Research groups and pilot lines coat single wafers with thin silicon films and change recipe several times a day. They need a floor-standing plasma deposition machine (PECVD) that is loaded by hand; we plan to build 25 a year.

1. It takes one 150 mm wafer at a time, laid in with tweezers at a height of 1,000 to 1,300 mm. The wafer's place must be open from above for loading and wiping.
2. It grows silicon oxide, nitride and amorphous silicon at up to 350 °C, with the wafer even within 10 K. Oxide grows at 30 nm a minute or more. The recipe must be able to change the stress in nitride.
3. It heats from cold to 350 °C within 30 minutes.
4. It holds 0.6 to 2.4 mbar at 1,000 sccm, and reaches 0.01 mbar when empty.
5. Five gases arrive from above at 2 bar in 1/4 inch face-seal lines: diluted silane, ammonia, nitrous oxide, nitrogen and carbon tetrafluoride. A leak must reach neither the room nor the electrics. The house exhaust duct is 100 mm.
6. The customer's pump set (250 m³/h) stands apart and connects by a KF50 flange at the rear.
7. Services are 400 V three-phase with neutral at 16 A, air at 6 bar, nitrogen, and cooling water at 3 l/min and 3 bar.
8. Venting, changing the wafer and pumping back to 10 mbar take at most 4 minutes, and the wafer must not shift.
9. Nobody lifts more than 15 kg to load it. A part that comes down on a hand presses with at most 150 N.
10. Without its screen it fits 800 mm wide, 950 mm deep and 2,300 mm high. During loading it may use 300 mm more on the right.
11. It weighs under 400 kg dry and rolls on its own wheels.
12. We are a machine builder with machining and sheet-metal shops. No piece may need its own mould or casting die, and sheets too large for our tumbler are deburred by hand.

# The design

**What the brief sets**

- Air presses on a lid sealed at 330 mm with 0.1 × π × 330² / 4 = 8.6 kN.
- 1,000 sccm is 17 mbar·l/s, so 0.6 mbar needs 17 / 0.6 = 28 l/s. The pump offers 69 l/s.
- A metal lid with its electrode is far over 15 kg, so it needs a powered hoist.

**Design decisions**

**1. Opening the chamber in front of a gas tower.** The chamber sits at the front of a worktop at 1,103 mm, with the gas tower behind it. The lid with its RF plug is 322 mm high. Hinged at the rear, it would need 322 mm behind the hinge, but only 92 mm are free. Moving the tower back by 230 mm makes the machine 1,077 mm deep, over the limit. So the lid rises 160 mm and swings 90° to the right about a column. Its rim then clears the platen by 103 mm, and nothing hot hangs over the operator's hands.

**2. Guiding the lid from one side.** The column is C45, 40 mm across, with a hardened and chromed race. It runs in two ball bushes 135 mm apart. The hoisted weight is estimated at 49 kg. At 267 mm reach this loads each bush with at most 481 × 267 / 135 = 950 N, against 3,000 N rated. A pin in an L-shaped track lets the lid swing only when it is up, and lets it come down only over its seal.

**3. Lowering a lid onto a hand.** The actuator gives 1,500 N, three times the weight. Bolted to the frame, it could also pull the lid down with that force. Instead it stands in a cup that only rests on the foot plate, with 30 mm of lost motion. A spring carries 8.4 N/mm × 42 mm = 353 N, which leaves about 130 N to lower the lid. When the cup lifts off, either of two switches reverses the hoist by itself; with only one, its failure would let the actuator pull after 30 mm. Two buttons 300 mm apart must be held throughout.

They protect the operator, not a second person, and the swing drive's peak of 30 N·m would press with over 150 N within 200 mm of the column. So its gearmotor has a slipping clutch, set to 3 N·m. Through the gears that is 3 × 48 / 18 = 8 N·m, or 18 N at the lid's far rim. It reaches 150 N only 53 mm from the column's axis, and the tower, the nearest fixed part beside the raised arm, is 70 mm away. Bringing the lid's 4.4 kg·m² to 0.35 rad/s in half a second takes 3 N·m, and bearings and leads are put at 2 N·m, so the clutch still moves it.

**4. Heating a wafer evenly over a cool seal.** The platen is 280 mm across and 27 mm thick, so it extends 65 mm beyond the wafer. It is two 6061 plates brazed over ring heaters of 700 and 1,300 W. Its 4.5 kg need 4.5 × 0.9 × 330 = 1.3 MJ, or 11 minutes at 2 kW without losses. Three stainless pillars pass about 13 W each into the base, which water holds at 60 °C. The platen grows 1 mm at the pillars, so its screws stand in radial slots with 2.5 mm of travel.

**5. Making plasma only where it is wanted.** The showerhead hangs 22 mm over the platen. 300 W at 13.56 MHz gives 0.49 W/cm²; 380 kHz is added to alter the film's stress. An alumina insulator and a 3 mm ring gap separate the electrode from the earthed lid. The lid stays bare inside and on its sealing face, because anodising would insulate the RF return.

**6. Pumping without disturbing the wafer.** Gas leaves through a central 132 mm port, which draws evenly from all sides; a side port would not. Throttle and gate valve have 63 mm bores, followed by a 50.8 mm tube to the rear. A 0.6 mm orifice and a diffuser slow the venting, and a 2.5 mm orifice slows the first pumping.

**7. Keeping silane away from people and switchgear.** The gas lines hang in an exhausted tower above the deck, and cables pass the deck through gel-sealed entries. A gas cabinet 230 mm wide beside the machine would make it 927 mm wide, over the limit. A final valve admits gas to the lid's hose only while the chamber is under vacuum, so a leaking hose draws air in.

**8. A frame that accepts fixings anywhere.** Posts and rails are 40 × 40 aluminium profile with closed outer faces. A welded steel frame of 40 × 40 × 3 tube would add about 20 kg over 18.6 m, and would need a drilled thread for every panel and bracket. A 15 mm aluminium deck carries chamber, hoist and tower.

**How the pieces are made**

- Frame and door members: sawn 6063 profile, drilled and anodised.
- Panels: 1.5 mm steel, laser-cut, folded and powder-coated. They are too large to tumble, so their edges are broken by hand.
- Chamber base and lid: turned from 6061, then milled. Seal faces stay unanodised.
- Pumping line: 304, turned or bent, then TIG-welded. Sockets locate the tubes.
- Gas lines: 316L tube, bent with straight ends for orbital welding.
- Insulator: alumina, pressed and turned before firing; only its two sealing faces are ground.
- Sleeves and bushes that insulate or run dry: turned PEEK.

**Bought parts**

Valves, gauges, flow controllers, RF generators, actuator, gearmotor, ball bushes, heaters, circulator, transformer, switchgear, monitor and arm, castors and feet.

**Order of assembly**

1. Join the base frame; add feet, castors and floor pan.
2. Bolt chamber base, column housing and guide rods to the deck, and lower it on.
3. Fit the platen with its thermocouples, then column, carriage and foot plate.
4. Hang spool, valves and foreline; shim the foreline's saddle up to it.
5. Build the lid on the bench, mount it and set it parallel.
6. Fit the RF rack, water units and the control plate, which is wired on the bench.
7. Erect the tower, lower in the gas panel, and test the gas and vacuum joints with helium.
8. Lay the looms; add panels, doors and console; prove the interlocks.

**Check against the brief**

| Need | Verdict |
|---|---|
| 1. Loading | Met: pocket for 150 mm, platen top at 1,160 mm, open above |
| 2. Films | To be tested: about 40 nm a minute and 3 to 5 K expected; stress control by the second frequency |
| 3. Heating | To be tested: 11 minutes before losses |
| 4. Pressure | To be tested: the pump offers 69 l/s for the 28 needed, but the loss in valves and tubes has to be worked out, as has the leakage that 0.01 mbar allows; the gauge reads to 2.7 mbar |
| 5. Gas safety | Five lines and a 100 mm collar fitted; containment to be tested |
| 6. Pump flange | Met: KF50 at the rear |
| 7. Services | Supply met: 9 of 16 A on the fullest phase; air and nitrogen inlets fitted in the roof; water flow to be set and tested |
| 8. Wafer change | To be tested: 50 s vent, 30 s lid travel, 20 s loading and 40 s pumping make about 140 s of the 240 allowed; also whether the wafer stays in its 0.5 mm pocket |
| 9. Lifting | Met: powered hoist; by hand only the 27 g wafer |
| 9. Hand force | To be tested: 130 N less friction, plus 8.4 N for each millimetre that the cup lifts before the hoist reverses. That reaches 150 N at 2.4 mm, of which the switches need about 1.5, so the stopping distance has to be worked out from the hoist's speed and the weighed lid. If one lift-off switch fails, the other reverses the hoist by itself |
| 10. Size | Met with the screen's arm off too: 697 wide over the hinges, 847 deep from handles to pump flange, 2,024 high over the inlets; the lid reaches 236 to the right |
| 11. Mass | To be weighed: 320 kg by the pieces' weights |
| 11. Wheels | Missed: the four castors bear the machine at best on a flat floor |
| 12. Making | Met: no moulds or casting dies for our own pieces |

**Weak spots**

- The castors carry 100 kg each. On an uneven floor two diagonal ones can take nearly all of the 320 kg, or 160 kg each, so the machine may be rolled only on a flat floor. Even there each bears 80 kg only if the mass lies midway between them, so their loads have to be worked out first. They must be replaced by castors for at least 200 kg each, half of the 400 kg allowed, as the machine hasn't been weighed yet; whether these fit has to be worked out: the frame leaves 80 mm, of which the present castors take 67, and the sills above them are 40 mm wide.
- With the lid out, its edge stops about 180 mm in front of the buttons. This needs a risk assessment on the first machine. The buttons must move further from the lid, to a place from which its whole path is in view. This is missed so far: on the tower's side they could gain only about 40 mm, so a new place has to be worked out from the time in which the lid stops, and new leads with it.
- While the wafer is changed, the platen lies open at up to 350 °C. The model has no guard against touching it; one has to be worked out before release.
- A sixth gas line means moving units on the gas plate, and the valve terminal's 18 valves are all in use.
- The 24 V supply's clamps lie close to the wiring ducts, so they are wired on the bench.

The model that follows doesn't contain the stronger castors, the moved buttons or the platen's guard yet. All three hold up its release, because each prevents an injury.

design.py (build123d, millimetres) builds the pieces and their assembly, and ends with product, the parts list, where each made piece names the folder of its shop programs. Its other words: bodies: what moves as one, the first standing still; joins: how the copies of a body hold; joints: a tree, each at 0 in the pose drawn; stops: copies that meet at the end of a range; loops: pins that close a linkage; couples: gears, screws, belts and cables; springs: their two ends; cables: drawn only; order: each copy with the way it comes from, and how far; show: about six seconds of the product at work; yearly: how many are made in a year; spec: the ratings, loads, sizes and flows of such a product; drives: what moves each axis; tools: tool points with their payload; harnesses: wires and cables with their ends, holds and runs, cut to length. Part 1 of 11:

FILE: design.py
"""Open-load PECVD system: profile cabinet, gas tower, and a chamber whose lid lifts and swings aside."""

from itertools import accumulate
from math import acos, asin, atan2, cos, degrees, hypot, pi, radians, sin, tan

from build123d import *


X, Y, Z, ORIGIN = Vector(1, 0, 0), Vector(0, 1, 0), Vector(0, 0, 1), Vector(0, 0, 0)
SIDES = (-1, 1)
CUT = Mode.SUBTRACT

# Standard parts, by thread size
PITCH = {3: 0.5, 4: 0.7, 5: 0.8, 6: 1, 8: 1.25, 10: 1.5}
CLEAR = {3: 3.4, 4: 4.5, 5: 5.5, 6: 6.6, 8: 9, 10: 11}
CAP_HEAD = {3: (5.5, 2.5), 4: (7, 3), 5: (8.5, 4), 6: (10, 5), 8: (13, 6), 10: (16, 8)}  # across, key
BUTTON_HEAD = {3: (5.7, 2), 4: (7.6, 2.5), 5: (9.5, 3), 6: (10.5, 4), 8: (14, 5), 10: (17.5, 6)}
HEX_HEAD = {4: (7, 2.8), 10: (16, 6.4)}  # flats, height
GROOVE = {1.5: (1.9, 1.15), 3: (3.8, 2.3), 4: (5, 3.1), 5: (6.2, 3.85)}  # O-ring cord: groove width, depth
KF = {16: (30, 17.2, 20, 16), 50: (75, 52.2, 54, 47.8)}  # outside, recess, neck, bore
RING_WEB = 3.9  # a centring ring holds KF and ISO flanges this far apart
ISO_K_D, ISO_F_D, ISO_RECESS, ISO_CIRCLE, ISO_T, ISO_TUBE, VALVE_BORE = 95, 130, 70, 110, 12, 76, 63  # ISO63
CLAW_GROOVE, ISO_SOCKET_FLOOR = (ISO_K_D - 5, ISO_K_D - 15, 2), 7  # outside, inside, depth
SEAL_THREAD, SEAL_PITCH, SEAL_BORE, SEAL_GASKET, SEAL_NOSE_D = 14.29, 1.411, 4.6, 0.7, 12.2  # 1/4 face seal, 9/16-18
CLINCH = {3: (4.2, 6.3, 1.5), 4: (5.4, 7.9, 2), 5: (6.4, 8.7, 2), 6: (8.7, 11, 4)}  # self-clinching nuts: hole, body, height
SOCKET_HOLE, BULKHEAD_HOLE = 16.5, 14.5  # for glands, jacks and sockets with a thread of 16, and for gas bulkheads
G_EIGHTH, G_PITCH, G_CORE = 9.73, 0.907, 8.8
N_THREAD, N_PITCH = 15.88, 1.058

# Frame: y runs from the doors to the rear
WIDTH, DEPTH, HEIGHT, TOWER_DEPTH = 670, 760, 1985, 230
BAR, SLOT_W, SLOT_LIP, SLOT_FLOOR, CORE_D, BAR_CORNER, CORE_THREAD_L, CROSS_THREAD_L = 40, 8.2, 4.5, 7.5, 6.8, 3, 25, 30
ANCHOR_D, ANCHOR_DEPTH, ANCHOR_Z, ANCHOR_SEAT = 20.5, 16, 20, 19  # connectors in the rails' inward slots; pocket and screw head from the rail's end
HALF = BAR / 2
CORNER_SLOTS, MIDDLE_SLOTS = (0, 90), (0, 90, 180)
SLOT_CHAMBER = [(SLOT_FLOOR, -5), (12.5, -10), (HALF - SLOT_LIP, -10), (HALF - SLOT_LIP, 10), (12.5, 10), (SLOT_FLOOR, 5)]
FRAME_Z, DECK_Z, DECK_T, WORKTOP_T, POST_CAP_T = 80, 1085, 15, 3, 3
DECK_TOP = DECK_Z + DECK_T
TABLE_Z = DECK_TOP + WORKTOP_T
TOWER_Y = DEPTH - TOWER_DEPTH
POST_X, FRONT_Y, MID_Y, REAR_Y = WIDTH / 2 - HALF, HALF, TOWER_Y + HALF, DEPTH - HALF
BAY_Y = (MID_Y + REAR_Y) / 2
SILL_Z, HEAD_Z, CROWN_Z = FRAME_Z + HALF, DECK_Z - HALF, HEIGHT - POST_CAP_T - HALF
POST_L, TOWER_POST_L = DECK_Z - FRAME_Z, HEIGHT - POST_CAP_T - DECK_TOP
CROSS_L, SIDE_L, BAY_L, MID_POST_L = WIDTH - 2 * BAR, DEPTH - 2 * BAR, TOWER_DEPTH - 2 * BAR, POST_L - 2 * BAR
BEARER_Y = (250, 560)
CASTOR_Y, WHEEL_D, WHEEL_Z, CASTOR_TRAIL = (115, 645), 50, 38, 22
FOOT_STUD_L, FOOT_THREAD_L = 20, 40  # in the post: the feet wind up 20, and the castors touch at 13
TOWER_BOLT_X = (-250, 0, 250)
WORKTOP_SCREWS = [(side * 305, y) for side in SIDES for y in (55, 495)]
# Sealed entries in the deck, two of them straight over the upright ducts: places, and each bore's offset and diameter
DECK_ENTRIES = {"Left deck grommet": ([(-268, 610)], {"loom": (-5, -5, 9.2), "bus": (7, 2, 9.9)}), "Right deck grommet": ([(268, 610), (265, 690)], {"loom": (4, -7, 10.2), "earth": (-1, 8, 3.7)}),
                "Pilot deck grommet": ([(-190, 685)], {"tubes": (0, 0, 18.8)})}
DECK_DUCTS, DUCT_D, DECK_SEAL_T = [place for places, _ in DECK_ENTRIES.values() for place in places], 40, 8
PAN_T, PAN_Y, PAN_SCREW_X = 3, (30, 728), (-286, -80, 286)
FLOOR_Z = FRAME_Z + BAR + PAN_T

# Panels: width, height, screws in each upright flange
SHEET, PANEL_FLANGE, PANEL_SINK, PANEL_GAP, PANEL_PEG_L = 1.5, 30, 1, 1, 20
BAY_PANEL_W, CROSS_PANEL_W = BAY_L - 2 * PANEL_GAP, CROSS_L - 2 * PANEL_GAP
SIDE_PANEL = (TOWER_Y - BAR - 2 * PANEL_GAP, MID_POST_L - 2 * PANEL_GAP, 3)
BAY_PANEL = (BAY_PANEL_W, SIDE_PANEL[1], 2)
TOWER_SIDE_PANEL = (BAY_PANEL_W, TOWER_POST_L - 2 * (BAR + PANEL_GAP), 2)
TOWER_FRONT_PANEL = (CROSS_PANEL_W, TOWER_SIDE_PANEL[1], 3)
REAR_PANEL = (CROSS_PANEL_W, 600, 2)
CONTROL_PLATE = (CROSS_PANEL_W, 400, 2)
BASE_MID_Z, TOWER_MID_Z = FRAME_Z + POST_L / 2, DECK_TOP + TOWER_POST_L / 2
REAR_PANEL_Z, CONTROL_Z = FRAME_Z + BAR + 1 + REAR_PANEL[1] / 2, 840
ROOF_Z, ROOF_SCREW_X = CROWN_Z - HALF + PANEL_SINK, (-260, 130)
EXHAUST_X, EXHAUST_D, EXHAUST_BORE, EXHAUST_CIRCLE, TAPPING_Z, TAPPING_R = 210, 100, 94, 116, 14, 72
SERVICE_INLETS, INLET_H, AIR_SHANK_L = [(10, 45), (38, 45)], 71, 20  # nitrogen and air, from the middle of the roof
FANS_AT, FAN_HOLES, ISOLATOR_AT, GLAND_AT, SOCKETS_AT = [(40, 190), (170, 190)], 105, (-200, 220), (-200, 110), [(-130, 110), (-80, 110)]  # on the rear panel
MAINS_CORD_D, MAINS_THREAD, ISOLATOR_W, ISOLATOR_DEPTH, ISOLATOR_BOX_WALL = 14.5, 25, 64, 70, 2  # the cord is H07RN-F 5G2.5
VENT_SLOT, FLOOR_VENTS = (44, 5), [((0, 405), 4, 5), ((0, 130), 4, 3), ((152, 370), 16, 3)]  # air comes in beside the drip tray and under the rack: middle, columns, rows

# Water manifold inside the rear panel, supply on the left
WATER_BLOCK_AT, WATER_BLOCK_W, WATER_BLOCK_Y, WATER_BLOCK_T, WATER_LINE_X, WATER_SCREW_Y = (-195, -200), 80, (-16, 58), 36, (-25, 25), (-4, 46)
CAVITY_D, CAVITY_Y, CAVITY_THREAD_L, SEAT_D, SEAT_Z, RISER_D, RISER_Z, PORT_THREAD_L = 12, (0, 34), 8, 5, 18, 6, 22.5, 8
BONDED_SEAL_T, PLUNGER_D, PLUNGER_L, PLUNGER_STROKE = 1.5, 7, 44, 2
HOOD, HOOD_AT, HOOD_SCREW_X, HOOD_SCREW_DROP = (130, 56), (WATER_BLOCK_AT[0], 79), (-45, 45), 18  # over the manifold's risers
# One drip tray lies under manifold, filter, circulator, their hoses and the chamber's fittings
DRIP_X, DRIP_Y, DRIP_STEP, DRIP_T, DRIP_DEPTH, DRIP_RIM, DRIP_PAD, DRIP_CORNER = (-270, -27), (55, 750), (-50, 595), 12, 9, 5, 10, 6.5
DRIP_SCREWS, DRIP_HEAD_ROOM, LEAK_SENSOR_REACH = [(-255, 700), (-118, 700)], 12, -28

# Doors
DOOR_GAP, DOOR_T, DOOR_CORE = 3, 20, 9
GLAZING_W, GLAZING_DEPTH, PANE_T, PANE_LAP, GASKET_WALL = 6, 10, 4, 8, 1.2
DOOR_W, DOOR_H = (CROSS_L - 3 * DOOR_GAP) / 2, MID_POST_L - 2 * DOOR_GAP
DOOR_Z, DOOR_RAIL_L, DOOR_LIGHT_H = FRAME_Z + BAR + DOOR_GAP, DOOR_W - 2 * BAR, DOOR_H - 2 * BAR
HINGE_X, HINGE_LEAF_T, HINGE_REACH, HINGE_H = (CROSS_L - DOOR_GAP) / 2, 6, HALF + DOOR_GAP / 2, 40
HINGE_Z, HINGE_ROWS = (DOOR_Z + 29, DOOR_Z + DOOR_H - 29), (-10, 10)
HANDLE_Z, HANDLE_SPAN = 722, 160
CATCH_SCREWS, CATCH_PLATE_T = (-10, 10), 4
REAR_DOOR_T, REAR_DOOR_Y, REAR_DOOR_X = 3, DEPTH + 2, (-307, 333)
STRAP_X, STRAP_Y, STRAP_REACH, REAR_SWING, FLUSH_NUT_D = WIDTH / 2 + 7, DEPTH + 6, 62, 120, 7.9
CONTROL_DOOR_Z, CONTROL_HINGE_Z, CONTROL_LATCH_Z = (705, DECK_Z), (782, HEAD_Z), 895
GAS_DOOR_Z, GAS_HINGE_Z, LATCH_X = (1104, 1978), (1270, 1812), 270
LATCH_GRIP, TONGUE_T, TONGUE_RAMP = REAR_DOOR_Y - REAR_Y - SLOT_W / 2, 3, (5, 1.5)  # ramp: run, rise
STIFFENER_W, STIFFENER_WEB, STIFFENER_Z = 500, 25, [(727, 1015), (1146, 1912)]  # inside the control door and the gas door
DOOR_SEAL_W, DOOR_SEAL_T, DOOR_SEAL_Z = 8, 3, [(CONTROL_DOOR_Z[0] + 5, DECK_Z - BAR + BAR_CORNER), (DECK_TOP + BAR - BAR_CORNER, CROWN_Z - HALF + BAR_CORNER)]

# Signal lamp and stop button
LAMP_X, LAMP_Z, LAMP_OUT, LAMP_D, LENS_H, LAMP_RING_H, LAMP_SCREW_Z = -234, 1695, 51, 60, 54, 9.5, (-45, -12)
STOP_X, STOP_Z, STOP_BOX, STOP_DEPTH, STOP_SCREWS, STOP_TRAVEL = -221, 1256, 68, 33, [(-22, -22), (22, 22)], 4
STOP_BASE_H, STOP_COVER_SCREWS = 15, 53

# Two-hand control of the hoist, on the tower's right side
BUTTON_Y, BUTTON_Z, BUTTON_D, BUTTON_TRAVEL = 660, (1280, 1580), 22, 3

# Console
CONSOLE_X, CONSOLE_Z, CONSOLE_SCREW_Z = -365, 1143, (988, 1011)
LINK_L, LINK_RISE, LINK_LUG, LINK_Z, LINK_SPACING = 250, 6, 36, 61, 32
FOREARM_L, FOREARM_T, FOREARM_ANGLE = 160, 28, -59
TILT_OUT, TILT_UP, MONITOR_TURN, MONITOR_TILT = 30, 40, 20, 10
MONITOR_W, MONITOR_H, MONITOR_UP, MONITOR_PLUG_X, VESA, SMALL_VESA, VESA_OUT = 404, 242, 27, 130, 100, 75, 22
TRAY_T, TRAY_W, TRAY_DROP, TRAY_L, TRAY_SLOPE = 3, 215, 149, 205, 33
KEYBOARD, KEYBOARD_ALONG, KEYBOARD_SCREW_X = (270, 178, 13), 110, (-80, 80)
CONSOLE_BUSH_AT, CONSOLE_LEADS_D = (600, 1255), 10.5  # y and z where the leads go into the tower, and the bore that grips them

# Chamber: heights from the face that the lid seals on
CHAMBER_Y = 250
LID_D, LID_H, LID_SHOULDER, LID_TOP_D = 375, 190, 158, 245
LID_BORE, DARK_SPACE_D, DARK_SPACE_Z, CEILING_Z, SLEEVE_D = 320, 286, 90, 142, 50
LID_THREADS, DOWEL_DEPTH, DOWEL_HOLE = {4: 9, 5: 11, 6: 14, 8: 20}, 12, 5.97  # depths by size
WINDOW_Z, WINDOW_RING_D, WINDOW_RING_T, WINDOW_BORE, WINDOW_CIRCLE = 68, 76, 13, 30, 59
WINDOW_BEARING, WINDOW_SEAT_R = 270, 183
WINDOW_D, WINDOW_T, CUSHION_T, SCREEN_T, UV_FILTER_T = 46, 6, 1, 0.5, 2
WINDOW_STACK = WINDOW_T + CUSHION_T + SCREEN_T + UV_FILTER_T
BASE_D, BASE_FLANGE_D, BASE_T, BASE_CIRCLE, WALL_SENSOR_R, WALL_SENSOR_BEARING = 380, 416, 40, 399, 175, 100
PUMP_PORT_D = 132
WATER_R, WATER_ENDS, WATER_COVER_W, WATER_COVER_T, WATER_W, WATER_DEPTH = 126, (122, 468), 22, 6, 12, 16
LID_SEAL, RF_SEAL, SPOOL_SEAL, ELECTRODE_SEAL, WINDOW_SEAL, INLET_SEAL = (330, 5), (355, 5), (138, 4), (70, 3), (34, 3), (8.5, 1.5)
LEG_H, LEG_R, LEG_BEARINGS, LEG_STUD_L, LEG_THREAD_L, LEG_SLOT, LEG_WELL_D = 30, 122, (90, 210, 330), 8, 11, (2.5, 6), 14  # slot: travel, width
LEAD_D, LEAD_HOLE_D, LEAD_GROOVE_W, LEAD_BEARING, LEAD_RUN, LEAD_END_Z, LEAD_FITTING_H = 3, 7, 6, 255, 7, -84, 18
HEATER_LEADS, TERMINAL_BLOCK, TERMINAL_SCREW_Y = (16, 32), (20, 106, 24), (-47, 47)  # the cold ends stand in a row, so far each side of the thermocouple
PLATEN_D, HEATER_PLATE_T, PLATEN_TOP_T, HEATER_D, HEATER_R = 280, 19, 8, 8, (55, 104)
HEATER_GROOVE_DEPTH, LEG_WELL_FLOOR = 7, 11
HEATER_Z = HEATER_PLATE_T - HEATER_GROOVE_DEPTH + HEATER_D / 2
PROBE_L, PROBE_STUD_L, PROBE_HEXAGON, LIMITER_BEARING = LEG_H - LEAD_END_Z, 6, (8, 4), 295
RETURN_BEARINGS, RETURN_W, RETURN_T, RETURN_TAB, RETURN_THREAD_L = (30, 150, 270), 25, 0.2, 6, 21  # the platen's RF straps
RETURN_FLAT, RETURN_FOOT_R, RETURN_SCREW_Z = PLATEN_D / 2 - 1, 150, HEATER_PLATE_T / 2
PLATEN_Z = LEG_H + HEATER_PLATE_T + PLATEN_TOP_T
WAFER_D, WAFER_T, WAFER_FLAT, POCKET_DEPTH = 150, 0.675, 57.5, 0.5
TWEEZER_R, TWEEZER_W, TWEEZER_DEPTH = (70, 88), 12, 2
SHIELD_D, SHIELD_Z, SHIELD_T, SHIELD_R = 286, 14, 1, 95
PLASMA_GAP, FOIL_T, ELECTRODE_Z, ELECTRODE_T, PLENUM_D = 22, 0.1, 97, 25, 244
SHOWER_Z = PLATEN_Z + PLASMA_GAP
SHOWER_CIRCLE, SHOWER_SINK, SHOWER_PITCH, BLOCKER_H, BLOCKER_CIRCLE = 262, 5.5, 14, 7, 188
NECK_D, NECK_SPIGOT, NECK_TOP, GAS_INLET_Z, SLEEVE_FLANGE_T = 30, 20, 252, 222, 5
NECK_WASHER, NECK_SPRING, NECK_NUT_H = (66, 1.5), (60, 2.5, 3.7), 9  # outside, thickness; the disc spring's fitted height, 4.3 when free
NECK_BORE, INLET_FLAT, PIN_SOCKET, GAS_BREAK_HOLE, GAS_BREAK_L, LID_EARTH = 6, 10, (5, 12), 25, 72, (102, 72)
GAS_BREAK_D, GAS_BREAK_FLATS = 15.4, 17
KEY_PIN_R, KEY_PIN_D, KEY_PIN_L, KEY_PIN_SEAT, KEY_PIN_POCKET = (55, 110), 6, 12, 7, (6.8, 6)  # in the electrode and in the lid; the insulator's pockets: diameter, depth
FEED_STEPS, FEED_CIRCLE = [(180, 8), (108, 56), (55, 78)], 160  # feedthrough housing: diameter, height over the lid
JACK_Z = LID_H + FEED_STEPS[-1][1]

# Hoist: places from the column's axis
COLUMN_X, COLUMN_Y = 165, 460
REACH = hypot(COLUMN_X, COLUMN_Y - CHAMBER_Y)
COLUMN_BEARING = degrees(atan2(COLUMN_Y - CHAMBER_Y, COLUMN_X))
ARM_BEARING = COLUMN_BEARING + 180
LIFT, SWING = 160, 90
COLUMN_D, JOURNAL_D, COLUMN_BORE, COLUMN_Z, KEY = 40, 35, 22, (738, 1262), (8, 7, 18)
HOUSING_D, HOUSING_Z, HOUSING_FLANGE_T, HOUSING_CIRCLE, BUSH_D, BUSH_L = 80, (975, 1195), 12, 98, 60, 80
RACE_D, BUSH_SEAT_D = COLUMN_D - 0.03, BUSH_D + 0.06  # the column is g6 over its chrome; the seats leave room for retaining compound
ARM_Z, ARM_H, ARM_FLAT, ARM_PAD_T = 1199, 50, 180, 18
ARM_SCREWS = [(side * 41, z) for side in SIDES for z in (11, 39)]
ARM_DOWELS, DOWEL_SLOT, WIPER_T = [(side * 41, ARM_H / 2) for side in SIDES], (8, 6.03), 5  # slot: length, width
COLUMN_THREAD_L, RELIEF_W, RELIEF_DEPTH, KEY_SEAT, TAB_SLOT_W, TAB_SEAT, KEYWAY_DEPTH = 14, 3, 1.15, 4, 6, 2.5, 3.3
CROSSHEAD_Z, CROSSHEAD_T, BEARING_D, BEARING_T = 752, 36, 62, 14
BEARING_SEAT_D, CIRCLIP_D, CIRCLIP_T = BEARING_D + 0.02, 65, 2
CIRCLIP_Z = (BEARING_T, CROSSHEAD_T - BEARING_T - CIRCLIP_T)
CROSSHEAD_TOP, CROSSHEAD_REAR = CROSSHEAD_Z + CROSSHEAD_T, 50
LOOP_TIE_X, CARRIAGE_TIE_AT, ACTUATOR_WAY_AT, ACTUATOR_WAY_D = 70, (36, -34), (72, -6), 18  # the crosshead's two tie mounts, and the hole that the actuator's plug passes
GUIDES, GUIDE_D, GUIDE_CIRCLE, BALL_BUSH_D, BALL_BUSH_L, BALL_BUSH_FLANGE, COLLAR_T, GUIDE_THREAD_L = [(35, -100), (110, 20)], 20, 43, 32, 45, 8, 14, 20
ACTUATOR_AT, ACTUATOR_CIRCLE, ACTUATOR_STACK, FOOT_PLATE_Z, FOOT_PLATE_T = (97, -65), 62, (14, 66, 122), 565, 20
FOOT_PLATE_TOP = FOOT_PLATE_Z + FOOT_PLATE_T
FLOAT, FLOAT_SLEEVE_D, FLOAT_SPRING, FLOAT_COILS, FLOAT_PRELOAD = 30, 48, (65, 5, 36), 3.5, 42  # spring: outside, wire, fitted length
FLOAT_BORE, FLOAT_FLOOR_T, FLOAT_TAIL, FLOAT_CLIP, ACTUATOR_TUBE_D = 44, 7.5, 5.5, (45.5, 1.75), 42  # clip, DIN 471: groove, thickness
FLOAT_STOP_Z = -FOOT_PLATE_T - FLOAT
SPRING_SEAT_D, SPRING_SEAT_T, RAM_THREAD_L = 94, 4, 32
LIFT_OFF_AT = [(ACTUATOR_AT[0] + x, ACTUATOR_AT[1] + y) for x, y in ((0, 42), (-21, 36.4))]  # two switches under the cup's rim
SPRING_SEAT_Z = FOOT_PLATE_TOP + FLOAT_SPRING[2]
RAM_Z = FOOT_PLATE_TOP + FLOAT_STOP_Z - FLOAT_TAIL + FLOAT_FLOOR_T
OVERTRAVEL = 5  # the actuator's spare stroke beyond each end of the lift
GUIDE_PIN_Z, GUIDE_PIN_D, GUIDE_PIN_SHANK, GUIDE_PIN_TIP, GUIDE_PIN_HEAD, GUIDE_PIN_PULLER_L = 1064, 10, 12, 16.4, (16, 6), 8  # tip: from the column's axis
TRACK_FLOOR, TRACK_ROOT, TRACK_PLAY, NUT_SPACER_T, LOCK_WASHER_T = 15, 1, 1, 3, 1.25
TRACK_FACETS = [(0, (-COLUMN_D / 2, 0)), (SWING / 2, (-COLUMN_D / 2, COLUMN_D / 2)), (SWING, (0, COLUMN_D / 2))]  # the level leg's three flat floors: bearing, span
GAS_OFFSET, COLUMN_GROMMET_L = 6, 12  # the gas tube stands off the axis, toward the lid
LID_LEADS_OFFSET, LID_LEADS_D = 4, 11.7  # the coaxial lead and the earth lie together, opposite the gas tube
COLUMN_LEADS = {name: (offset * COLUMN_X / REACH, offset * (COLUMN_Y - CHAMBER_Y) / REACH, d) for name, offset, d in (("leads", LID_LEADS_OFFSET, LID_LEADS_D), ("gas", -GAS_OFFSET, 6.35))}
MODULE, GEAR_TEETH, PINION_TEETH, GEAR_HUB, GEAR_T, BACKLASH, PINION_HUB_D, PINION_BORE = 2, 48, 18, 4, 16, 0.1, 24, 10.02
PINION_KEY, PINION_KEY_AT, PINION_KEYWAY = (3, 3, 20), (3.2, 0, 26), 6.4  # DIN 6885: key, its seat by radius, bearing and height, the hub's groove from the axis
MOTOR_X, MOTOR_WEB, MOTOR_CIRCLE = -MODULE * (GEAR_TEETH + PINION_TEETH) / 2, 8, 35
SENSOR_R, SENSOR_HOME, SENSOR_ARM, SENSOR_GAP, SENSOR_L = 39, 270, 36, 0.5, 45
COVER_BORE, COVER_EAR_W, COVER_EAR_R, COVER_EARS = 52, 8, 37, [SENSOR_HOME + SWING / 2 + angle for angle in (80, 180, 280)]  # the ears stand clear of both switches
KEY_Z = (CROSSHEAD_TOP + (GEAR_HUB + GEAR_T) / 2, ARM_Z + ARM_H / 2)

# Pumping line, from the chamber down
SPOOL_L, SPOOL_FLANGE_T, SPOOL_CIRCLE, THROTTLE_T, GATE_T, CONE_L = 114, 12, 162, 24, 70, 70

SPOOL_Z = TABLE_Z - BASE_T - SPOOL_L
THROTTLE_Z = SPOOL_Z - RING_WEB - THROTTLE_T / 2
GATE_Z = THROTTLE_Z - THROTTLE_T / 2 - RING_WEB - GATE_T / 2
CONE_Z = GATE_Z - GATE_T / 2 - RING_WEB
FORELINE_TOP = CONE_Z - CONE_L - RING_WEB
PORT_Z, PORT_R, STUB_L = 1005, 100, 66
PORTS = {"manometer": 180, "bypass": 135, "vent": 90, "gauge": 10, "switch": 320}
GAUGE_VALVE_L, GAUGE_VALVE_H = 60, 50
THROTTLE_FACE, THROTTLE_SHAFT_D, SHAFT_END_D, SHAFT_TAIL, DISC_T, DISC_SCREW_X = 70, 10, 8, 18.5, 2, (-16, 16)
GLAND_D, GLAND_L, GLAND_FLANGE_T, SHAFT_SEAL_W, END_BUSH_D, END_BUSH_L = 13, 24, 1.5, 2.6, 10, 12
SHAFT_PASSAGE_D, JOURNAL_PLAY = 10.5, 0.16  # pressing closes the PEEK bushes by 0.065, and 60 K of warmth by 0.02
SHAFT_LEAD_IN, LEAD_IN_BLEND, GLAND_MOUTH_D, GLAND_MOUTH_ANGLE = 3, 2, 14.2, 30  # lead-ins for the O-ring; those on the shaft rise at 18 degrees, ISO 3601-2
GLAND_MOUTH_L = (GLAND_MOUTH_D - GLAND_D) / 2 / tan(radians(GLAND_MOUTH_ANGLE))
E_CLIP_SIZE, E_CLIP_D, E_CLIP_T, E_CLIP_GAP = 6, 12, 0.7, 5.2  # DIN 6799
END_BUSH_Z, CLIP_GROOVE, TAIL_FLAT = THROTTLE_FACE + VALVE_BORE / 2 + 3, (-GLAND_FLANGE_T - E_CLIP_T - 0.05, -GLAND_FLANGE_T), 3
MOUNT_L, MOUNT_SCREW_Y, MOUNT_WEB, NEMA_17, COUPLING_Z, COUPLING_L, COUPLING_SCREW_Z = 42, (-27, 27), (4.3, 8), 31, 9, 22, (14, 26)
FUNNEL_H, FUNNEL_SOCKET, SPOOL_PILOT_D = 28, 4, 136
PILOT_RECESS = (SPOOL_PILOT_D + 0.1, 2.5)  # diameter, depth
UPPER_CLAWS, CLAW_H, GATE_STROKE = 70, RING_WEB + ISO_T + 8, 76
FORELINE_D, FORELINE_BEND, FORELINE_Z, OUTLET_Y, TUBE_WALL = 50.8, 102, 156, 795, 1.5
SADDLE_Y, SADDLE_SCREW_X, SADDLE, SADDLE_HOLE, SHIM_T = 620, (-33, 33), (86, 30), 8, 1
SADDLE_H = FORELINE_Z - FLOOR_Z - SHIM_T
SMALL_TUBE_D, SMALL_BEND, SOCKET_FLOOR, BYPASS_Z, BYPASS_Y, ANGLE_VALVE_LEG = 16, 32, 8, 722, 50, 40
BYPASS_OFFSET = (PORT_R + RING_WEB + ANGLE_VALVE_LEG) * sin(radians(PORTS["bypass"]))
SWITCH_KNEE, SWITCH_LEG = 153, 36
VENT_ORIFICE_D, BYPASS_ORIFICE_D, SMALL_RING = 0.6, 2.5, (17, 18, 15)  # KF16 centring ring: lip, web, bore
FORELINE_ROUTE = [(FORELINE_TOP - SOCKET_FLOOR - FORELINE_Z) * Z, ORIGIN, (OUTLET_Y - SOCKET_FLOOR - CHAMBER_Y) * Y]
BYPASS_ROUTE = [(3 - FORELINE_D / 2, 0, 0), (-BYPASS_OFFSET, 0, 0), (-BYPASS_OFFSET, BYPASS_Y - SOCKET_FLOOR, 0)]
SWITCH_ROUTE = [(PORT_R + RING_WEB + SOCKET_FLOOR - SWITCH_KNEE) * X, ORIGIN, (SWITCH_LEG - SOCKET_FLOOR) * (X - Z).normalized()]

# RF rack
RACK_X, RACK_Y, RACK_BAR, RACK_SPAN, RACK_H, RACK_TOP_T, PLINTH_H, RACK_FACE_T = 152, (102, 460), 20, 222, 385, 5, 43, 3
RACK_UNITS, RACK_DEPTHS = (126, 126, 88), (385, 385, 250)
RACK_LEVELS = list(accumulate(RACK_UNITS, initial=PLINTH_H))
RACK_EAR = 20  # a unit's screws, from its top and bottom
GENERATOR_KEYS, CONTROLLER_KEYS = [(28, -12), (28, 14), (78, 14)], [(x, z) for x in (28, 52, 65, 78) for z in (-8, 18)]
RACK_TOP = FLOOR_Z + RACK_H + RACK_TOP_T

# Units on foot flanges: x, y, width, depth, height
UNIT_FOOT_T, WASHER_T = 3, 1
CIRCULATOR, THERMOSTAT_AT, PUMP_H = (-190, 140, 130, 100, 96), (20, 44), 26
TRANSFORMER = (-195, 295, 150, 150, 288)
WATER_FILTER = (-208, 465, 104, 104, 10)
COMPUTER = (170, 650, 200, 110, 70)
TAP_BOX, TAPS = (141, 178, 100, 116, 70), 12
VALVE_TERMINAL, PILOT_COLUMNS, PILOT_PITCH = (-165, -70, 140, 80, 70), 9, (14, 30)  # on the front of the control plate
TRANSFORMER_GLAND_X = (-58, -28)  # primary and secondary

# Matching network: places from the middle of its floor
MATCH_AT, MATCH_W, MATCH_L, MATCH_H, MATCH_T, MATCH_LIP, LIP_SCREW = (98, 350), 136, 200, 122, 2, 22, 13
PARTITION_Y, PARTITION_STUD_X, COVER_SCREW_X, MATCH_FEET = -24, 58, 50, [(-58, -68), (58, -68), (0, 66)]
JACK_ROW_Z, LF_JACK_X, CHOKE_AT, CHOKE_L, CONTROL_SOCKET, DETECTOR_SCREW_X, PANEL_PIN_L = 98, 12, (54, 44), 30, (-45, 30), (-15, 15), 17
SHAFT_X, SHAFT_Z, PARTITION_BUSH_X, PARTITION_BUSH_D = 31.5, 38, -56, 8
# Capacitors and their drives: along the shaft from the partition's rear face
CAPACITOR_W, PILLAR_SPACING, END_PLATE_Z, END_PLATE_T, TERMINAL_H, ROTOR_TERMINAL_X = 56, 46, (22, 98), 4, 34, 19
VANE_R, VANE_T, VANE_Z, VANE_STACK, LOAD_PITCH, TUNE_PITCH = 24, 0.5, 27, 66, 2, 3
SPINDLE_D, SPINDLE_Z, HUB_D, STEM_END_D, DRIVE_SHAFT_Z, SOCKET_FLOORS, SET_SCREW_Z = 6, 8, 17, 10, (-22, 1, 19), (-13, 7), (-18.5, 13)
BELT_PITCH, BELT_W, BELT_Z, BELT_CENTRES, BELT_TAKE_UP, PULLEY_TEETH = 2, 6, -10.5, 49.6, 4, (20, 40)  # 2GT, 160 long
PLATE_SPACER_L, SPACER_THREAD_L, PLATE_SPACERS, TUNING_SHAFT_D, TUNING_SCREW_X = 26, 11, [(0, 0), (-56, 64), (56, 64)], 4, (-8.5, 8.5)
MOTOR_PLATE_Z, JACK_X = -PLATE_SPACER_L - 2 * MATCH_T, (-SHAFT_X, LF_JACK_X, SHAFT_X + ROTOR_TERMINAL_X)
COIL_R, COIL_ROD_D, COIL_TURNS, COIL_FLAT_L, STRAP_T, STRAP_W, STRAP_FOOT = 20, 6, 7, 12, 1, 12, 12
COIL_PITCH, COIL_LEG = 2 * SHAFT_X / COIL_TURNS, (END_PLATE_Z[1] - END_PLATE_Z[0] + COIL_FLAT_L) / 2
EARTH_STRAP_L, EARTH_STRAP_DROP = MATCH_L / 2 - MATCH_T - PARTITION_Y - END_PLATE_Z[1], 12

# Gas panel
GAS_LINES, GAS_PLACES, GAS_PITCH, GAS_PLATE_X, GAS_PLATE_W, GAS_PLATE_Y, GAS_PLATE_T, CARRIER_T, GAS_AXIS = 5, 8, 45, -40, 400, 604, 2, 2, 12.7
GAS_X = [(k - (GAS_PLACES - 1) / 2) * GAS_PITCH for k in range(GAS_LINES)]
BULKHEAD_DROP, FILTER_L, GAS_VALVE_L, MFC_L, GAS_STUB_L, MANIFOLD_L = 28, 84, 70.6, 124, 30, 350
GAS_JOINT_Z = list(accumulate((-length - SEAL_GASKET for length in (FILTER_L, GAS_VALVE_L, MFC_L, GAS_VALVE_L)), initial=ROOF_Z - BULKHEAD_DROP - SEAL_GASKET))
MANIFOLD_Z = GAS_JOINT_Z[-1] - GAS_STUB_L - GAS_AXIS
MFC_SCREWS, MANIFOLD_SCREWS, GAS_PLATE_SCREW_X, GAS_PLATE_LIP, GAS_PLATE_FLANGE = [(-9, -27.5), (9, -96.5)], [(-135, -7), (135, -7)], (-160, 160), 17, 20
MANIFOLD_BORE, STUB_SOCKET_D, STUB_SOCKET_DEPTH, STUB_RELIEF, GAS_VALVE_H, BRANCH_L = 5, 9, 2, (-15.7, -13.2), 66, 22
PANEL_UNIT_H, PANEL_UNIT_PORT, PANEL_UNIT_SCREW_Z, EXHAUST_SWITCH_AXIS = 30, 32, (-12, 12), 39
NITROGEN_X, NITROGEN_Z, SILANE_BYPASS_X = SERVICE_INLETS[0][0] - GAS_PLATE_X, 1400, 75
PANEL_UNITS = {"nitrogen": (NITROGEN_X, NITROGEN_Z), "purge": (NITROGEN_X - 2 * PANEL_UNIT_PORT, NITROGEN_Z), "bypass": (SILANE_BYPASS_X, GAS_JOINT_Z[2] - MFC_L / 2),
               "air": (165, 1700), "exhaust": (90, 1860), "detector": (165, 1875)}  # regulators, valves and sensors on the gas plate
MFC_CARRIED, UNIT_CARRIED = [(x, z + MFC_L / 2) for x, z in MFC_SCREWS], [(0, z) for z in PANEL_UNIT_SCREW_Z]
MFC_PLACES = [(x, GAS_JOINT_Z[2] - MFC_L / 2) for x in GAS_X]
# Carriers come off from the door's side with their unit: size, the unit's screws, the carrier's screws, places on the gas plate
CARRIERS = {"Manifold carrier": ((290, 56), MANIFOLD_SCREWS, [(-110, -21), (110, 21)], [(0, MANIFOLD_Z)]),
            "Unit carrier": ((42, 110), MFC_CARRIED + UNIT_CARRIED, [(16, 50), (-16, -50)], [*MFC_PLACES, *PANEL_UNITS.values()])}

# Welded 1/4 lines: their corners from the middle of the unit at which they start
GAS_TUBE_D, GAS_TUBE_WALL, GAS_BEND, GAS_LEG, UNION_L = 6.35, 0.9, 14, 27, 16
UNION_REACH, JOG_Z, GAS_Y = SEAL_GASKET + UNION_L, PANEL_UNIT_PORT + GAS_LEG, GAS_PLATE_Y + CARRIER_T + GAS_AXIS
FEED_JOG, VENT_JOG = BAY_Y + SERVICE_INLETS[0][1] - GAS_Y, 30
VENT_ELBOW_AT, VENT_ELBOW_DROP, VENT_ELBOW_REACH, VENT_STEP_Y, VENT_INLET_Z, VENT_INLET_REACH = (SERVICE_INLETS[0][0], GAS_Y + VENT_JOG), 22, 30, -150, 36, 37
PURGE_END = Vector(-MANIFOLD_L / 2 - GAS_STUB_L - UNION_REACH - PANEL_UNITS["purge"][0], 0, MANIFOLD_Z - NITROGEN_Z)
SILANE_END = Vector(GAS_X[-1] + BRANCH_L - SILANE_BYPASS_X, 0, (MFC_L + GAS_VALVE_L) / 2 + SEAL_GASKET)
VENT_END = Vector(VENT_INLET_REACH + UNION_REACH, CHAMBER_Y + PORT_R + RING_WEB + VENT_INLET_Z, PORT_Z) - Vector(*VENT_ELBOW_AT, DECK_Z - VENT_ELBOW_DROP)
VENT_RUN_X = VENT_ELBOW_REACH + UNION_REACH + GAS_LEG
FEED_ROUTE = [PANEL_UNIT_PORT * Z, JOG_Z * Z, (0, FEED_JOG, JOG_Z + FEED_JOG), (0, FEED_JOG, GAS_JOINT_Z[0] - UNION_L - NITROGEN_Z)]
DROP_ROUTE = [-PANEL_UNIT_PORT * Z, -JOG_Z * Z, (0, VENT_JOG, -JOG_Z - VENT_JOG), (0, VENT_JOG, DECK_TOP + BULKHEAD_DROP + UNION_REACH - NITROGEN_Z)]
PURGE_ROUTE = [-PANEL_UNIT_PORT * X, (PURGE_END.X - GAS_LEG) * X, PURGE_END - GAS_LEG * X, PURGE_END]
SILANE_ROUTE = [PANEL_UNIT_PORT * Z, SILANE_END.Z * Z, SILANE_END]
VENT_ROUTE = [(VENT_RUN_X - GAS_LEG) * X, VENT_RUN_X * X, (VENT_RUN_X, VENT_STEP_Y, 0), (VENT_RUN_X, VENT_STEP_Y, VENT_END.Z), (VENT_RUN_X, VENT_END.Y, VENT_END.Z), VENT_END]
PROCESS_AT, PROCESS_DROP, MALE_L, MALE_UNION_L, HOSE_D, HOSE_END_L, HOSE_JOINT_Z = (238, 654), 100, 22, 30, 10, 20, 694
PROCESS_KNEE = Vector(UNION_REACH + GAS_LEG, 0, -PROCESS_DROP)
PROCESS_END = Vector(*PROCESS_AT, DECK_TOP + MALE_L + UNION_REACH) - Vector(GAS_PLATE_X + MANIFOLD_L / 2 + GAS_STUB_L + SEAL_GASKET + GAS_VALVE_L, GAS_Y, MANIFOLD_Z)
PROCESS_JOG = hypot(PROCESS_END.X - PROCESS_KNEE.X, PROCESS_END.Y)
PROCESS_ROUTE = [UNION_REACH * X, PROCESS_KNEE.X * X, PROCESS_KNEE, (PROCESS_END.X, PROCESS_END.Y, -PROCESS_DROP - PROCESS_JOG), PROCESS_END]
LID_ROUTE = [(INLET_FLAT + GAS_BREAK_L + UNION_REACH) * X, (REACH - GAS_OFFSET) * X, (REACH - GAS_OFFSET, 0, HOSE_JOINT_Z + MALE_UNION_L - TABLE_Z - GAS_INLET_Z)]

# Switchgear: width, height, depth; rails and ducts by their height on the control plate
RAIL_L, RAIL_H, RAIL_END, RAIL_ROWS, DUCT_ROWS = 514, 7.5, 15, (87.5, -87.5), (175, 0, -175)
RAIL_SCREW_X = (RAIL_END - RAIL_L / 2, RAIL_L / 2 - RAIL_END)
DUCT_W, DUCT_H, DUCT_PITCH, PLATE_BUSH_D, ROW_START = 30, 60, 12.5, 22, 250
PLATE_BUSHES = {"board": (0, DUCT_ROWS[1]), "sensors": (60, DUCT_ROWS[1]), "hoist": (150, DUCT_ROWS[2])}  # from the ducts to the front of the control plate
RISER_X, RISER_L = (RAIL_L + DUCT_W) / 2, 2 * DUCT_ROWS[0] + DUCT_W
MAIN_BREAKER, BREAKER, CONTACTOR, SUPPLY, HEATER_RELAY = (54, 85, 70), (18, 85, 70), (45, 80, 90), (60, 125, 120), (45, 100, 110)
SAFETY_RELAY, SLIM_MODULE, CONTROLLER, IO_MODULE, TERMINALS = (45, 100, 112), (22.5, 100, 110), (90, 100, 75), (45, 100, 75), (104, 56, 50)
MAINS_WAYS, FUSE_WAYS, FUSE_PITCH = 20, 16, 6.2
STRIP_PITCH = TERMINALS[0] / MAINS_WAYS
POWER_ROW = {"main breaker": MAIN_BREAKER, **dict.fromkeys(("supply breaker", "heater breaker", "HF breaker", "LF breaker", "water breaker"), BREAKER),
             "first contactor": CONTACTOR, "second contactor": CONTACTOR, "heater relay": HEATER_RELAY, "supply": SUPPLY, "mains strip": TERMINALS}
SIGNAL_ROW = {"safety relay": SAFETY_RELAY, **dict.fromkeys(("limiter", "lift driver", "swing driver", "throttle driver"), SLIM_MODULE),
              "controller": CONTROLLER, **dict.fromkeys(("inputs", "outputs", "analogue"), IO_MODULE), "24 V strip": TERMINALS}

# Interlock board on the front of the control plate; its terminals: place along the edge, upper (1) or lower (-1) edge
BOARD_AT, BOARD_W, BOARD_H, BOARD_T, BOARD_CORNER, STANDOFF_H = (0, -95), 150, 90, 1.6, 3, 10
BOARD_HOLES, BOARD_HOLE_D = [(x, y) for y in (-39, 39) for x in (-69, 0, 69)], 3.2
PILLAR_H, PILLAR_HOLES = 22, [hole for hole in BOARD_HOLES if hole[0]]
BOARD_TERMINALS = {"supply": (-56, 1), "exhaust": (-42, 1), "doors": (-28, 1), "clean": (-14, 1), "heater": (14, 1), "hoist": (28, 1), "status": (49, 1),
                   "gas": (-56, -1), "silane": (-42, -1), "water": (-28, -1), "vacuum": (-14, -1), "RF": (28, -1), "lid": (49, -1)}

# Sockets and glands of the bought units. Shells: across, then height; each socket: kind, foot, way out
SOCKET_SHELLS = {"M8": (8, 8), "M12": (12, 10), "gland": (15, 12), "N": (22, 10), "C14": (30, 22, 3), "DE": (19, 11, 6), "DA": (27, 11, 6),
                 "RJ45": (16, 15, 2), "HDMI": (17, 8, 1), "USB": (15, 8, 1), "header": (13, 10, 2)}
SERVICE_SOCKET_Y, MFC_CASE_H = -18, 77
SHELL_WALL, COMPUTER_PANEL_W, CABLE_PLUG_L = 1, 28, 40
GENERATOR_SOCKETS = {name: (kind, (x, RACK_DEPTHS[0], z), Y) for name, kind, x, z in (("mains", "C14", 65, 75), ("RF", "N", -25, 35), ("interlock", "DA", -72, 100), ("bus", "DE", -72, 65))}
SOCKETS = {
    "Lamp base": {"lamp": ("M12", (0, LAMP_OUT, sum(LAMP_SCREW_Z) / 2), Y)},
    "Stop box": {"contacts": ("M12", ORIGIN, -Z)},
    "Monitor": {"video": ("HDMI", (MONITOR_PLUG_X, -14, 0), -Z), "supply": ("USB", (MONITOR_PLUG_X, 14, 0), -Z), "keyboard": ("USB", (122, -65, 14), -Y)},
    "Manometer": {"bus": ("M12", (0, 46, 57), Y)},
    "Wide range gauge": {"bus": ("M12", (0, 21, 72), Y)},
    "Pressure switch": {"contact": ("M12", (0, 0, 154), Z)},
    "Gate valve body": {"reeds": ("M8", (0, 230, 27), Z)},
    "Throttle motor case": {"motor": ("M12", (-21, 0, 26), -X), "encoder": ("M12", (-15, 0, 56), -X)},
    "Actuator motor": {"motor": ("M12", (-14, 25, 100), Y)},
    "Swing motor case": {"motor": ("M8", (15, 10, -70), Vector(3, 2).normalized())},
    "Water solenoid": {"coil": ("M8", (11, -25, 22), X)},
    "Flow controller": {name: ("M12", (0, GAS_AXIS + MFC_CASE_H, z), Y) for name, z in (("lower", -MFC_L / 2 - 15), ("upper", -MFC_L / 2 + 15))},
    "Valve terminal": {name: (kind, (x, -VALVE_TERMINAL[3] / 2, 48), -Y) for name, kind, x in (("bus in", "M12", -40), ("bus out", "M12", -10), ("silane", "M8", 17), ("gas", "M8", 40))},
    "Circulator": {"mains": ("gland", (-CIRCULATOR[2] / 2, 20, 35), -X), "flow": ("M8", (-CIRCULATOR[2] / 2, 20, 65), -X)},
    "HF generator": GENERATOR_SOCKETS,
    "LF generator": GENERATOR_SOCKETS,
    "Match controller": {"mains": ("C14", (65, RACK_DEPTHS[2], 35), Y), "network": ("DA", (-65, RACK_DEPTHS[2], 35), Y)},
    "Tap box": {"in": ("gland", (TAP_BOX[2] / 2, 30, 12), X), "out": ("gland", (-25, 30, TAP_BOX[4]), Z)},
    "Computer": {name: (kind, (x, (COMPUTER[3] - COMPUTER_PANEL_W) / 2, COMPUTER[4]), Z)
                 for name, kind, x in (("network", "RJ45", -85), ("controller", "RJ45", -60), ("supply", "header", -30), ("video", "HDMI", 50), ("console", "USB", 82))},
}

# Cable ties, 4.8 wide, and what they go round
SADDLE_L, SADDLE_W, MOUNT_H, TUNNEL_W, TUNNEL_Z, TIE_STUD_L, TIE_PAD_W, TIE_PITCH = 16, 10, 7, 7, (2, 5), 6, 25, 45
STRIP_BRIDGES = [k * TIE_PITCH for k in range(4)]
DRAPE_TIE_AT, LID_LOOP_AT = (60, 150), (235, 95)  # on rack top and rear panel
HEATER_LANE_X, HOIST_LANE_X, FLOOR_LANE_X = -249, 112, 281
DECK_TIES = {"heater rear": (-238, 440), "heater front": (-238, 190), "deck tubes": (-190, 540), "door switch": (205, 640), "lid up": (55, 490)}

TIE_SLOT, TIE_SLOT_SPAN = (9, 5), 11
# Slots in the sheets: the point under the bundle, the way out of the face, the way along the bundle
TIE_SLOTS = {
    "Control plate": {name: ((x, y, SHEET), Z, Y) for name, x, y in (("heater low", HEATER_LANE_X, -148), ("heater middle", HEATER_LANE_X, 30), ("heater high", HEATER_LANE_X, 125), ("sensors", 40, 118),
                                                                     ("hoist high", HOIST_LANE_X, -25), ("hoist low", HOIST_LANE_X, -60))},
    "Gas plate": {"tubes": ((-150, 0, 170), Y, Z), "air low": ((125, 0, 230), Y, Z), "detectors": ((185, 0, 672), Y, X),
                  "console left": ((-110, 0, 60), Y, X), "console middle": ((20, 0, 60), Y, X), "console right": ((150, 0, 60), Y, X)},
    "Floor pan": {f"{hand} floor {k}": ((side * FLOOR_LANE_X, y, PAN_T), Z, Y) for hand, side in zip(("left", "right"), SIDES) for k, y in enumerate((510, 370, 285, 100), 1)},
    "Rack top": {"rack top": ((108, 5, RACK_TOP_T), Z, Y)},
}
# On the arm's flanks; the loop over the elbow stands upright behind the monitor
ARM_TIES = {"Console upper link": {"shoulder": ((95, -16, -26), -Y, X), "elbow": ((165, -16, 0), -Y, Vector(1, 0, 3).normalized())},
            "Console forearm": {"forearm": ((FOREARM_L / 2, 18.5, 13), Y, Vector(1, 0, -3).normalized())}}
UPRIGHT_TIE_Z = 470  # ties go round the rack's rear uprights behind the short match controller

# Earth points
LUG_T = 0.6  # stamped ring terminals, DIN 46225
EARTH_WAYS, EARTH_BLOCK_H, EARTH_FOOT_T = [-14 - 7 * k for k in range(5)], 16, 1
PAN_EARTH, DECK_EARTH, GAS_PLATE_EARTH = [(side * 278, 600) for side in SIDES], (180, 690), (180, 1200)
PLATE_EARTH, REAR_PANEL_EARTH, DOOR_EARTH, BASE_EARTH_BEARING, FRAME_EARTH_Z = (243, 130), (262, 200), (-200, 190), 80, 230


# ---------------------------------------------------------------- Features

def seat(origin, axis=Z, x_dir=None):
    """The place whose z runs along axis."""
    return Location(Plane(origin=Vector(origin), x_dir=x_dir, z_dir=axis))


def polar(r, angle, z=0):
    return Vector(r * cos(radians(angle)), r * sin(radians(angle)), z)


def radial(r, angle, z=0):
    """A place on a round wall: z outward, x up."""
    return seat(polar(r, angle, z), polar(1, angle), Z)


def bolt_circle(d, count, z=0, start=0, centre=(0, 0)):
    return [polar(d / 2, start + 360 * k / count, z) + Vector(centre) for k in range(count)]


def square(side):
    return [(a * side / 2, b * side / 2) for a in SIDES for b in SIDES]


def about(size, middle=0):
    return middle - size / 2, middle + size / 2


def block(x, y, z, mode=Mode.ADD):
    with Locations((sum(x) / 2, sum(y) / 2, sum(z) / 2)):
        Box(*(abs(b - a) for a, b in (x, y, z)), mode=mode)


def pad(width, height, radius, place, thickness, mode=Mode.ADD):
    with BuildSketch(Plane(place)) as outline:
        RectangleRounded(width, height, radius)
    extrude(outline.sketch, thickness, mode=mode)


def rod(d, starts, way, length, mode=Mode.ADD):
    with Locations(*[seat(start, way) for start in starts]):
        Cylinder(d / 2, length, align=(Align.CENTER, Align.CENTER, Align.MIN), mode=mode)


def hexagon(flats, start, way, length, mode=Mode.ADD):
    with BuildSketch(Plane(seat(start, way))) as outline:
        RegularPolygon(flats / 2, 6, major_radius=False)
    extrude(outline.sketch, length, mode=mode)


def prism(corners, plane, thickness, radius=0, mode=Mode.ADD):
    with BuildSketch(plane) as outline:
        Polygon(*corners, align=None)
        if radius:
            fillet(outline.vertices(), radius)
    extrude(outline.sketch, thickness, dir=plane.z_dir, mode=mode)


def turn(profile, mode=Mode.ADD, arc=360):
    """Revolves (radius, z) corners about z."""
    with BuildSketch(Plane.XZ.rotated((0, 0, -arc / 2 if arc < 360 else 0))) as section:
        Polygon(*profile, align=None)
    revolve(section.sketch, Axis.Z, arc, mode=mode)


def ring(outside, bore, z, mode=Mode.ADD):
    turn([(bore / 2, z[0]), (outside / 2, z[0]), (outside / 2, z[1]), (bore / 2, z[1])], mode)


def drill(d, mouths, way, depth):
    rod(d, mouths, way, depth, CUT)


def tap(size, mouths, way, depth):
    """Blind tapped holes, drilled three pitches deeper."""
    drill(size, mouths, way, depth)
    drill(size - PITCH[size], mouths, way, depth + 3 * PITCH[size])


def countersink(size, mouths, way, depth):
    drill(CLEAR[size], mouths, way, depth)
    with Locations(*[seat(mouth, way) for mouth in mouths]):
        Cone(1.12 * size, size / 2, 0.62 * size, align=(Align.CENTER, Align.CENTER, Align.MIN), mode=CUT)


def counterbore(size, mouths, way, depth, sink):
    drill(CLEAR[size], mouths, way, depth)
    drill(CAP_HEAD[size][0] + 1, mouths, way, sink)


def seal_groove(seal, mouth, way):
    bore, cord = seal
    width, depth = GROOVE[cord]
    with BuildSketch(Plane(seat(mouth, way))) as groove:
        Circle(bore / 2 + width)
        Circle(bore / 2, mode=CUT)
    extrude(groove.sketch, depth, mode=CUT)


def dovetail(seal):
    """The section of a 60 degree groove under z = 0, which keeps its ring when the lid lifts."""
    bore, cord = seal
    middle, mouth, depth = (bore + cord) / 2, 0.42 * cord, GROOVE[cord][1]
    floor = mouth + depth * tan(radians(30))
    return [(middle - mouth, 0), (middle - floor, -depth), (middle + floor, -depth), (middle + mouth, 0)]


def perforate(d, centres, z, depth):
    with BuildSketch(Plane.XY.offset(z)) as holes:
        with Locations(*centres):
            Circle(d / 2)
    extrude(holes.sketch, depth, mode=CUT)


def arc_slots(radius, spans, width, z, depth, mode=CUT):
    with BuildSketch(Plane.XY.offset(z)) as slots:
        for start, end in spans:
            SlotArc(Edge.make_three_point_arc(*(polar(radius, angle) for angle in (start, (start + end) / 2, end))), width)
    extrude(slots.sketch, depth, dir=Z, mode=mode)


def fold(line, thickness, plane, width):
    """Sheet bent along a middle line, with inside radii of one thickness."""
    points = [Vector(point) for point in line]
    ways = [(b - a).normalized() for a, b in zip(points, points[1:])]
    normals = [Z.cross(way) for way in ways]
    mitres = [normals[0], *((a + b) / (1 + a.dot(b)) for a, b in zip(normals, normals[1:])), normals[-1]]
    right, left = ([point + mitre * side * thickness / 2 for point, mitre in zip(points, mitres)] for side in SIDES)
    with BuildSketch(plane) as section:
        Polygon(*right, *left[::-1], align=None)
        for k in range(1, len(points) - 1):
            inner, outer = (left, right) if ways[k - 1].cross(ways[k]).Z > 0 else (right, left)
            fillet(section.vertices().sort_by_distance(inner[k])[0], thickness)
            fillet(section.vertices().sort_by_distance(outer[k])[0], 2 * thickness)
    extrude(section.sketch, width / 2, both=True)


def bent_tube(d, wall, corners, radius):
    with BuildLine() as path:
        FilletPolyline(*corners, radius=radius)
    with BuildSketch(Plane(seat(corners[0], Vector(corners[1]) - Vector(corners[0])))) as section:
        Circle(d / 2)
        if wall:
            Circle(d / 2 - wall, mode=CUT)
    sweep(section.sketch, path.wire())


def unit_sockets(piece):
    """The shells of a bought unit's sockets and glands"""
    for kind, foot, way in SOCKETS[piece].values():
        *across, high = SOCKET_SHELLS[kind]
        if kind == "N":
            with BuildPart(mode=Mode.PRIVATE) as jack:
                hexagon(22, ORIGIN, Z, 7)
                n_jack(7)
            add(seat(foot, way) * jack.part)
        elif across[1:]:
            pad(*across, 2, seat(foot, way, X), high)
            pad(*(size - 2 * SHELL_WALL for size in across), 1, seat(Vector(foot) + high * way, -way, X), min(high, 2 * SHELL_WALL), CUT)
        else:
            rod(*across, [foot], way, high)
            if kind != "gland":
                drill(across[0] - 2 * SHELL_WALL, [Vector(foot) + high * way], -way, 2 * SHELL_WALL)


def tie_slots(piece, thickness):
    """A pair of slots for each cable tie"""
    for place in TIE_SLOTS[piece].values():
        with BuildSketch(Plane(seat(*place))) as pair:
            with GridLocations(0, TIE_SLOT_SPAN, 1, 2):
                SlotOverall(*TIE_SLOT)
        extrude(pair.sketch, -thickness, mode=CUT)


# ---------------------------------------------------------------- Standard parts

def make_cap_screw(size, length):
    head, key = CAP_HEAD[size]
    with BuildPart() as screw:
        turn([(0, -length), (size / 2, -length), (size / 2, 0), (head / 2, 0), (head / 2, 0.9 * size), (0.45 * head, size), (0, size)])
        hexagon(key, size * Z, -Z, 0.55 * size, CUT)
    return screw.part


def make_button_screw(size, length):
    head, key = BUTTON_HEAD[size]
    high = 0.55 * size
    with BuildPart() as screw:
        turn([(0, -length), (size / 2, -length), (size / 2, 0), (head / 2, 0), (head / 2, 0.2 * high), (0.42 * head, 0.6 * high), (0.24 * head, high), (0, high)])
        hexagon(key, high * Z, -Z, 0.6 * high, CUT)
    return screw.part


def make_sunk_screw(size, length):
    with BuildPart() as screw:
        turn([(0, -length), (size / 2, -length), (size / 2, -0.62 * size), (1.12 * size, 0), (0, 0)])
        hexagon(BUTTON_HEAD[size][1], ORIGIN, -Z, 0.44 * size, CUT)
    return screw.part
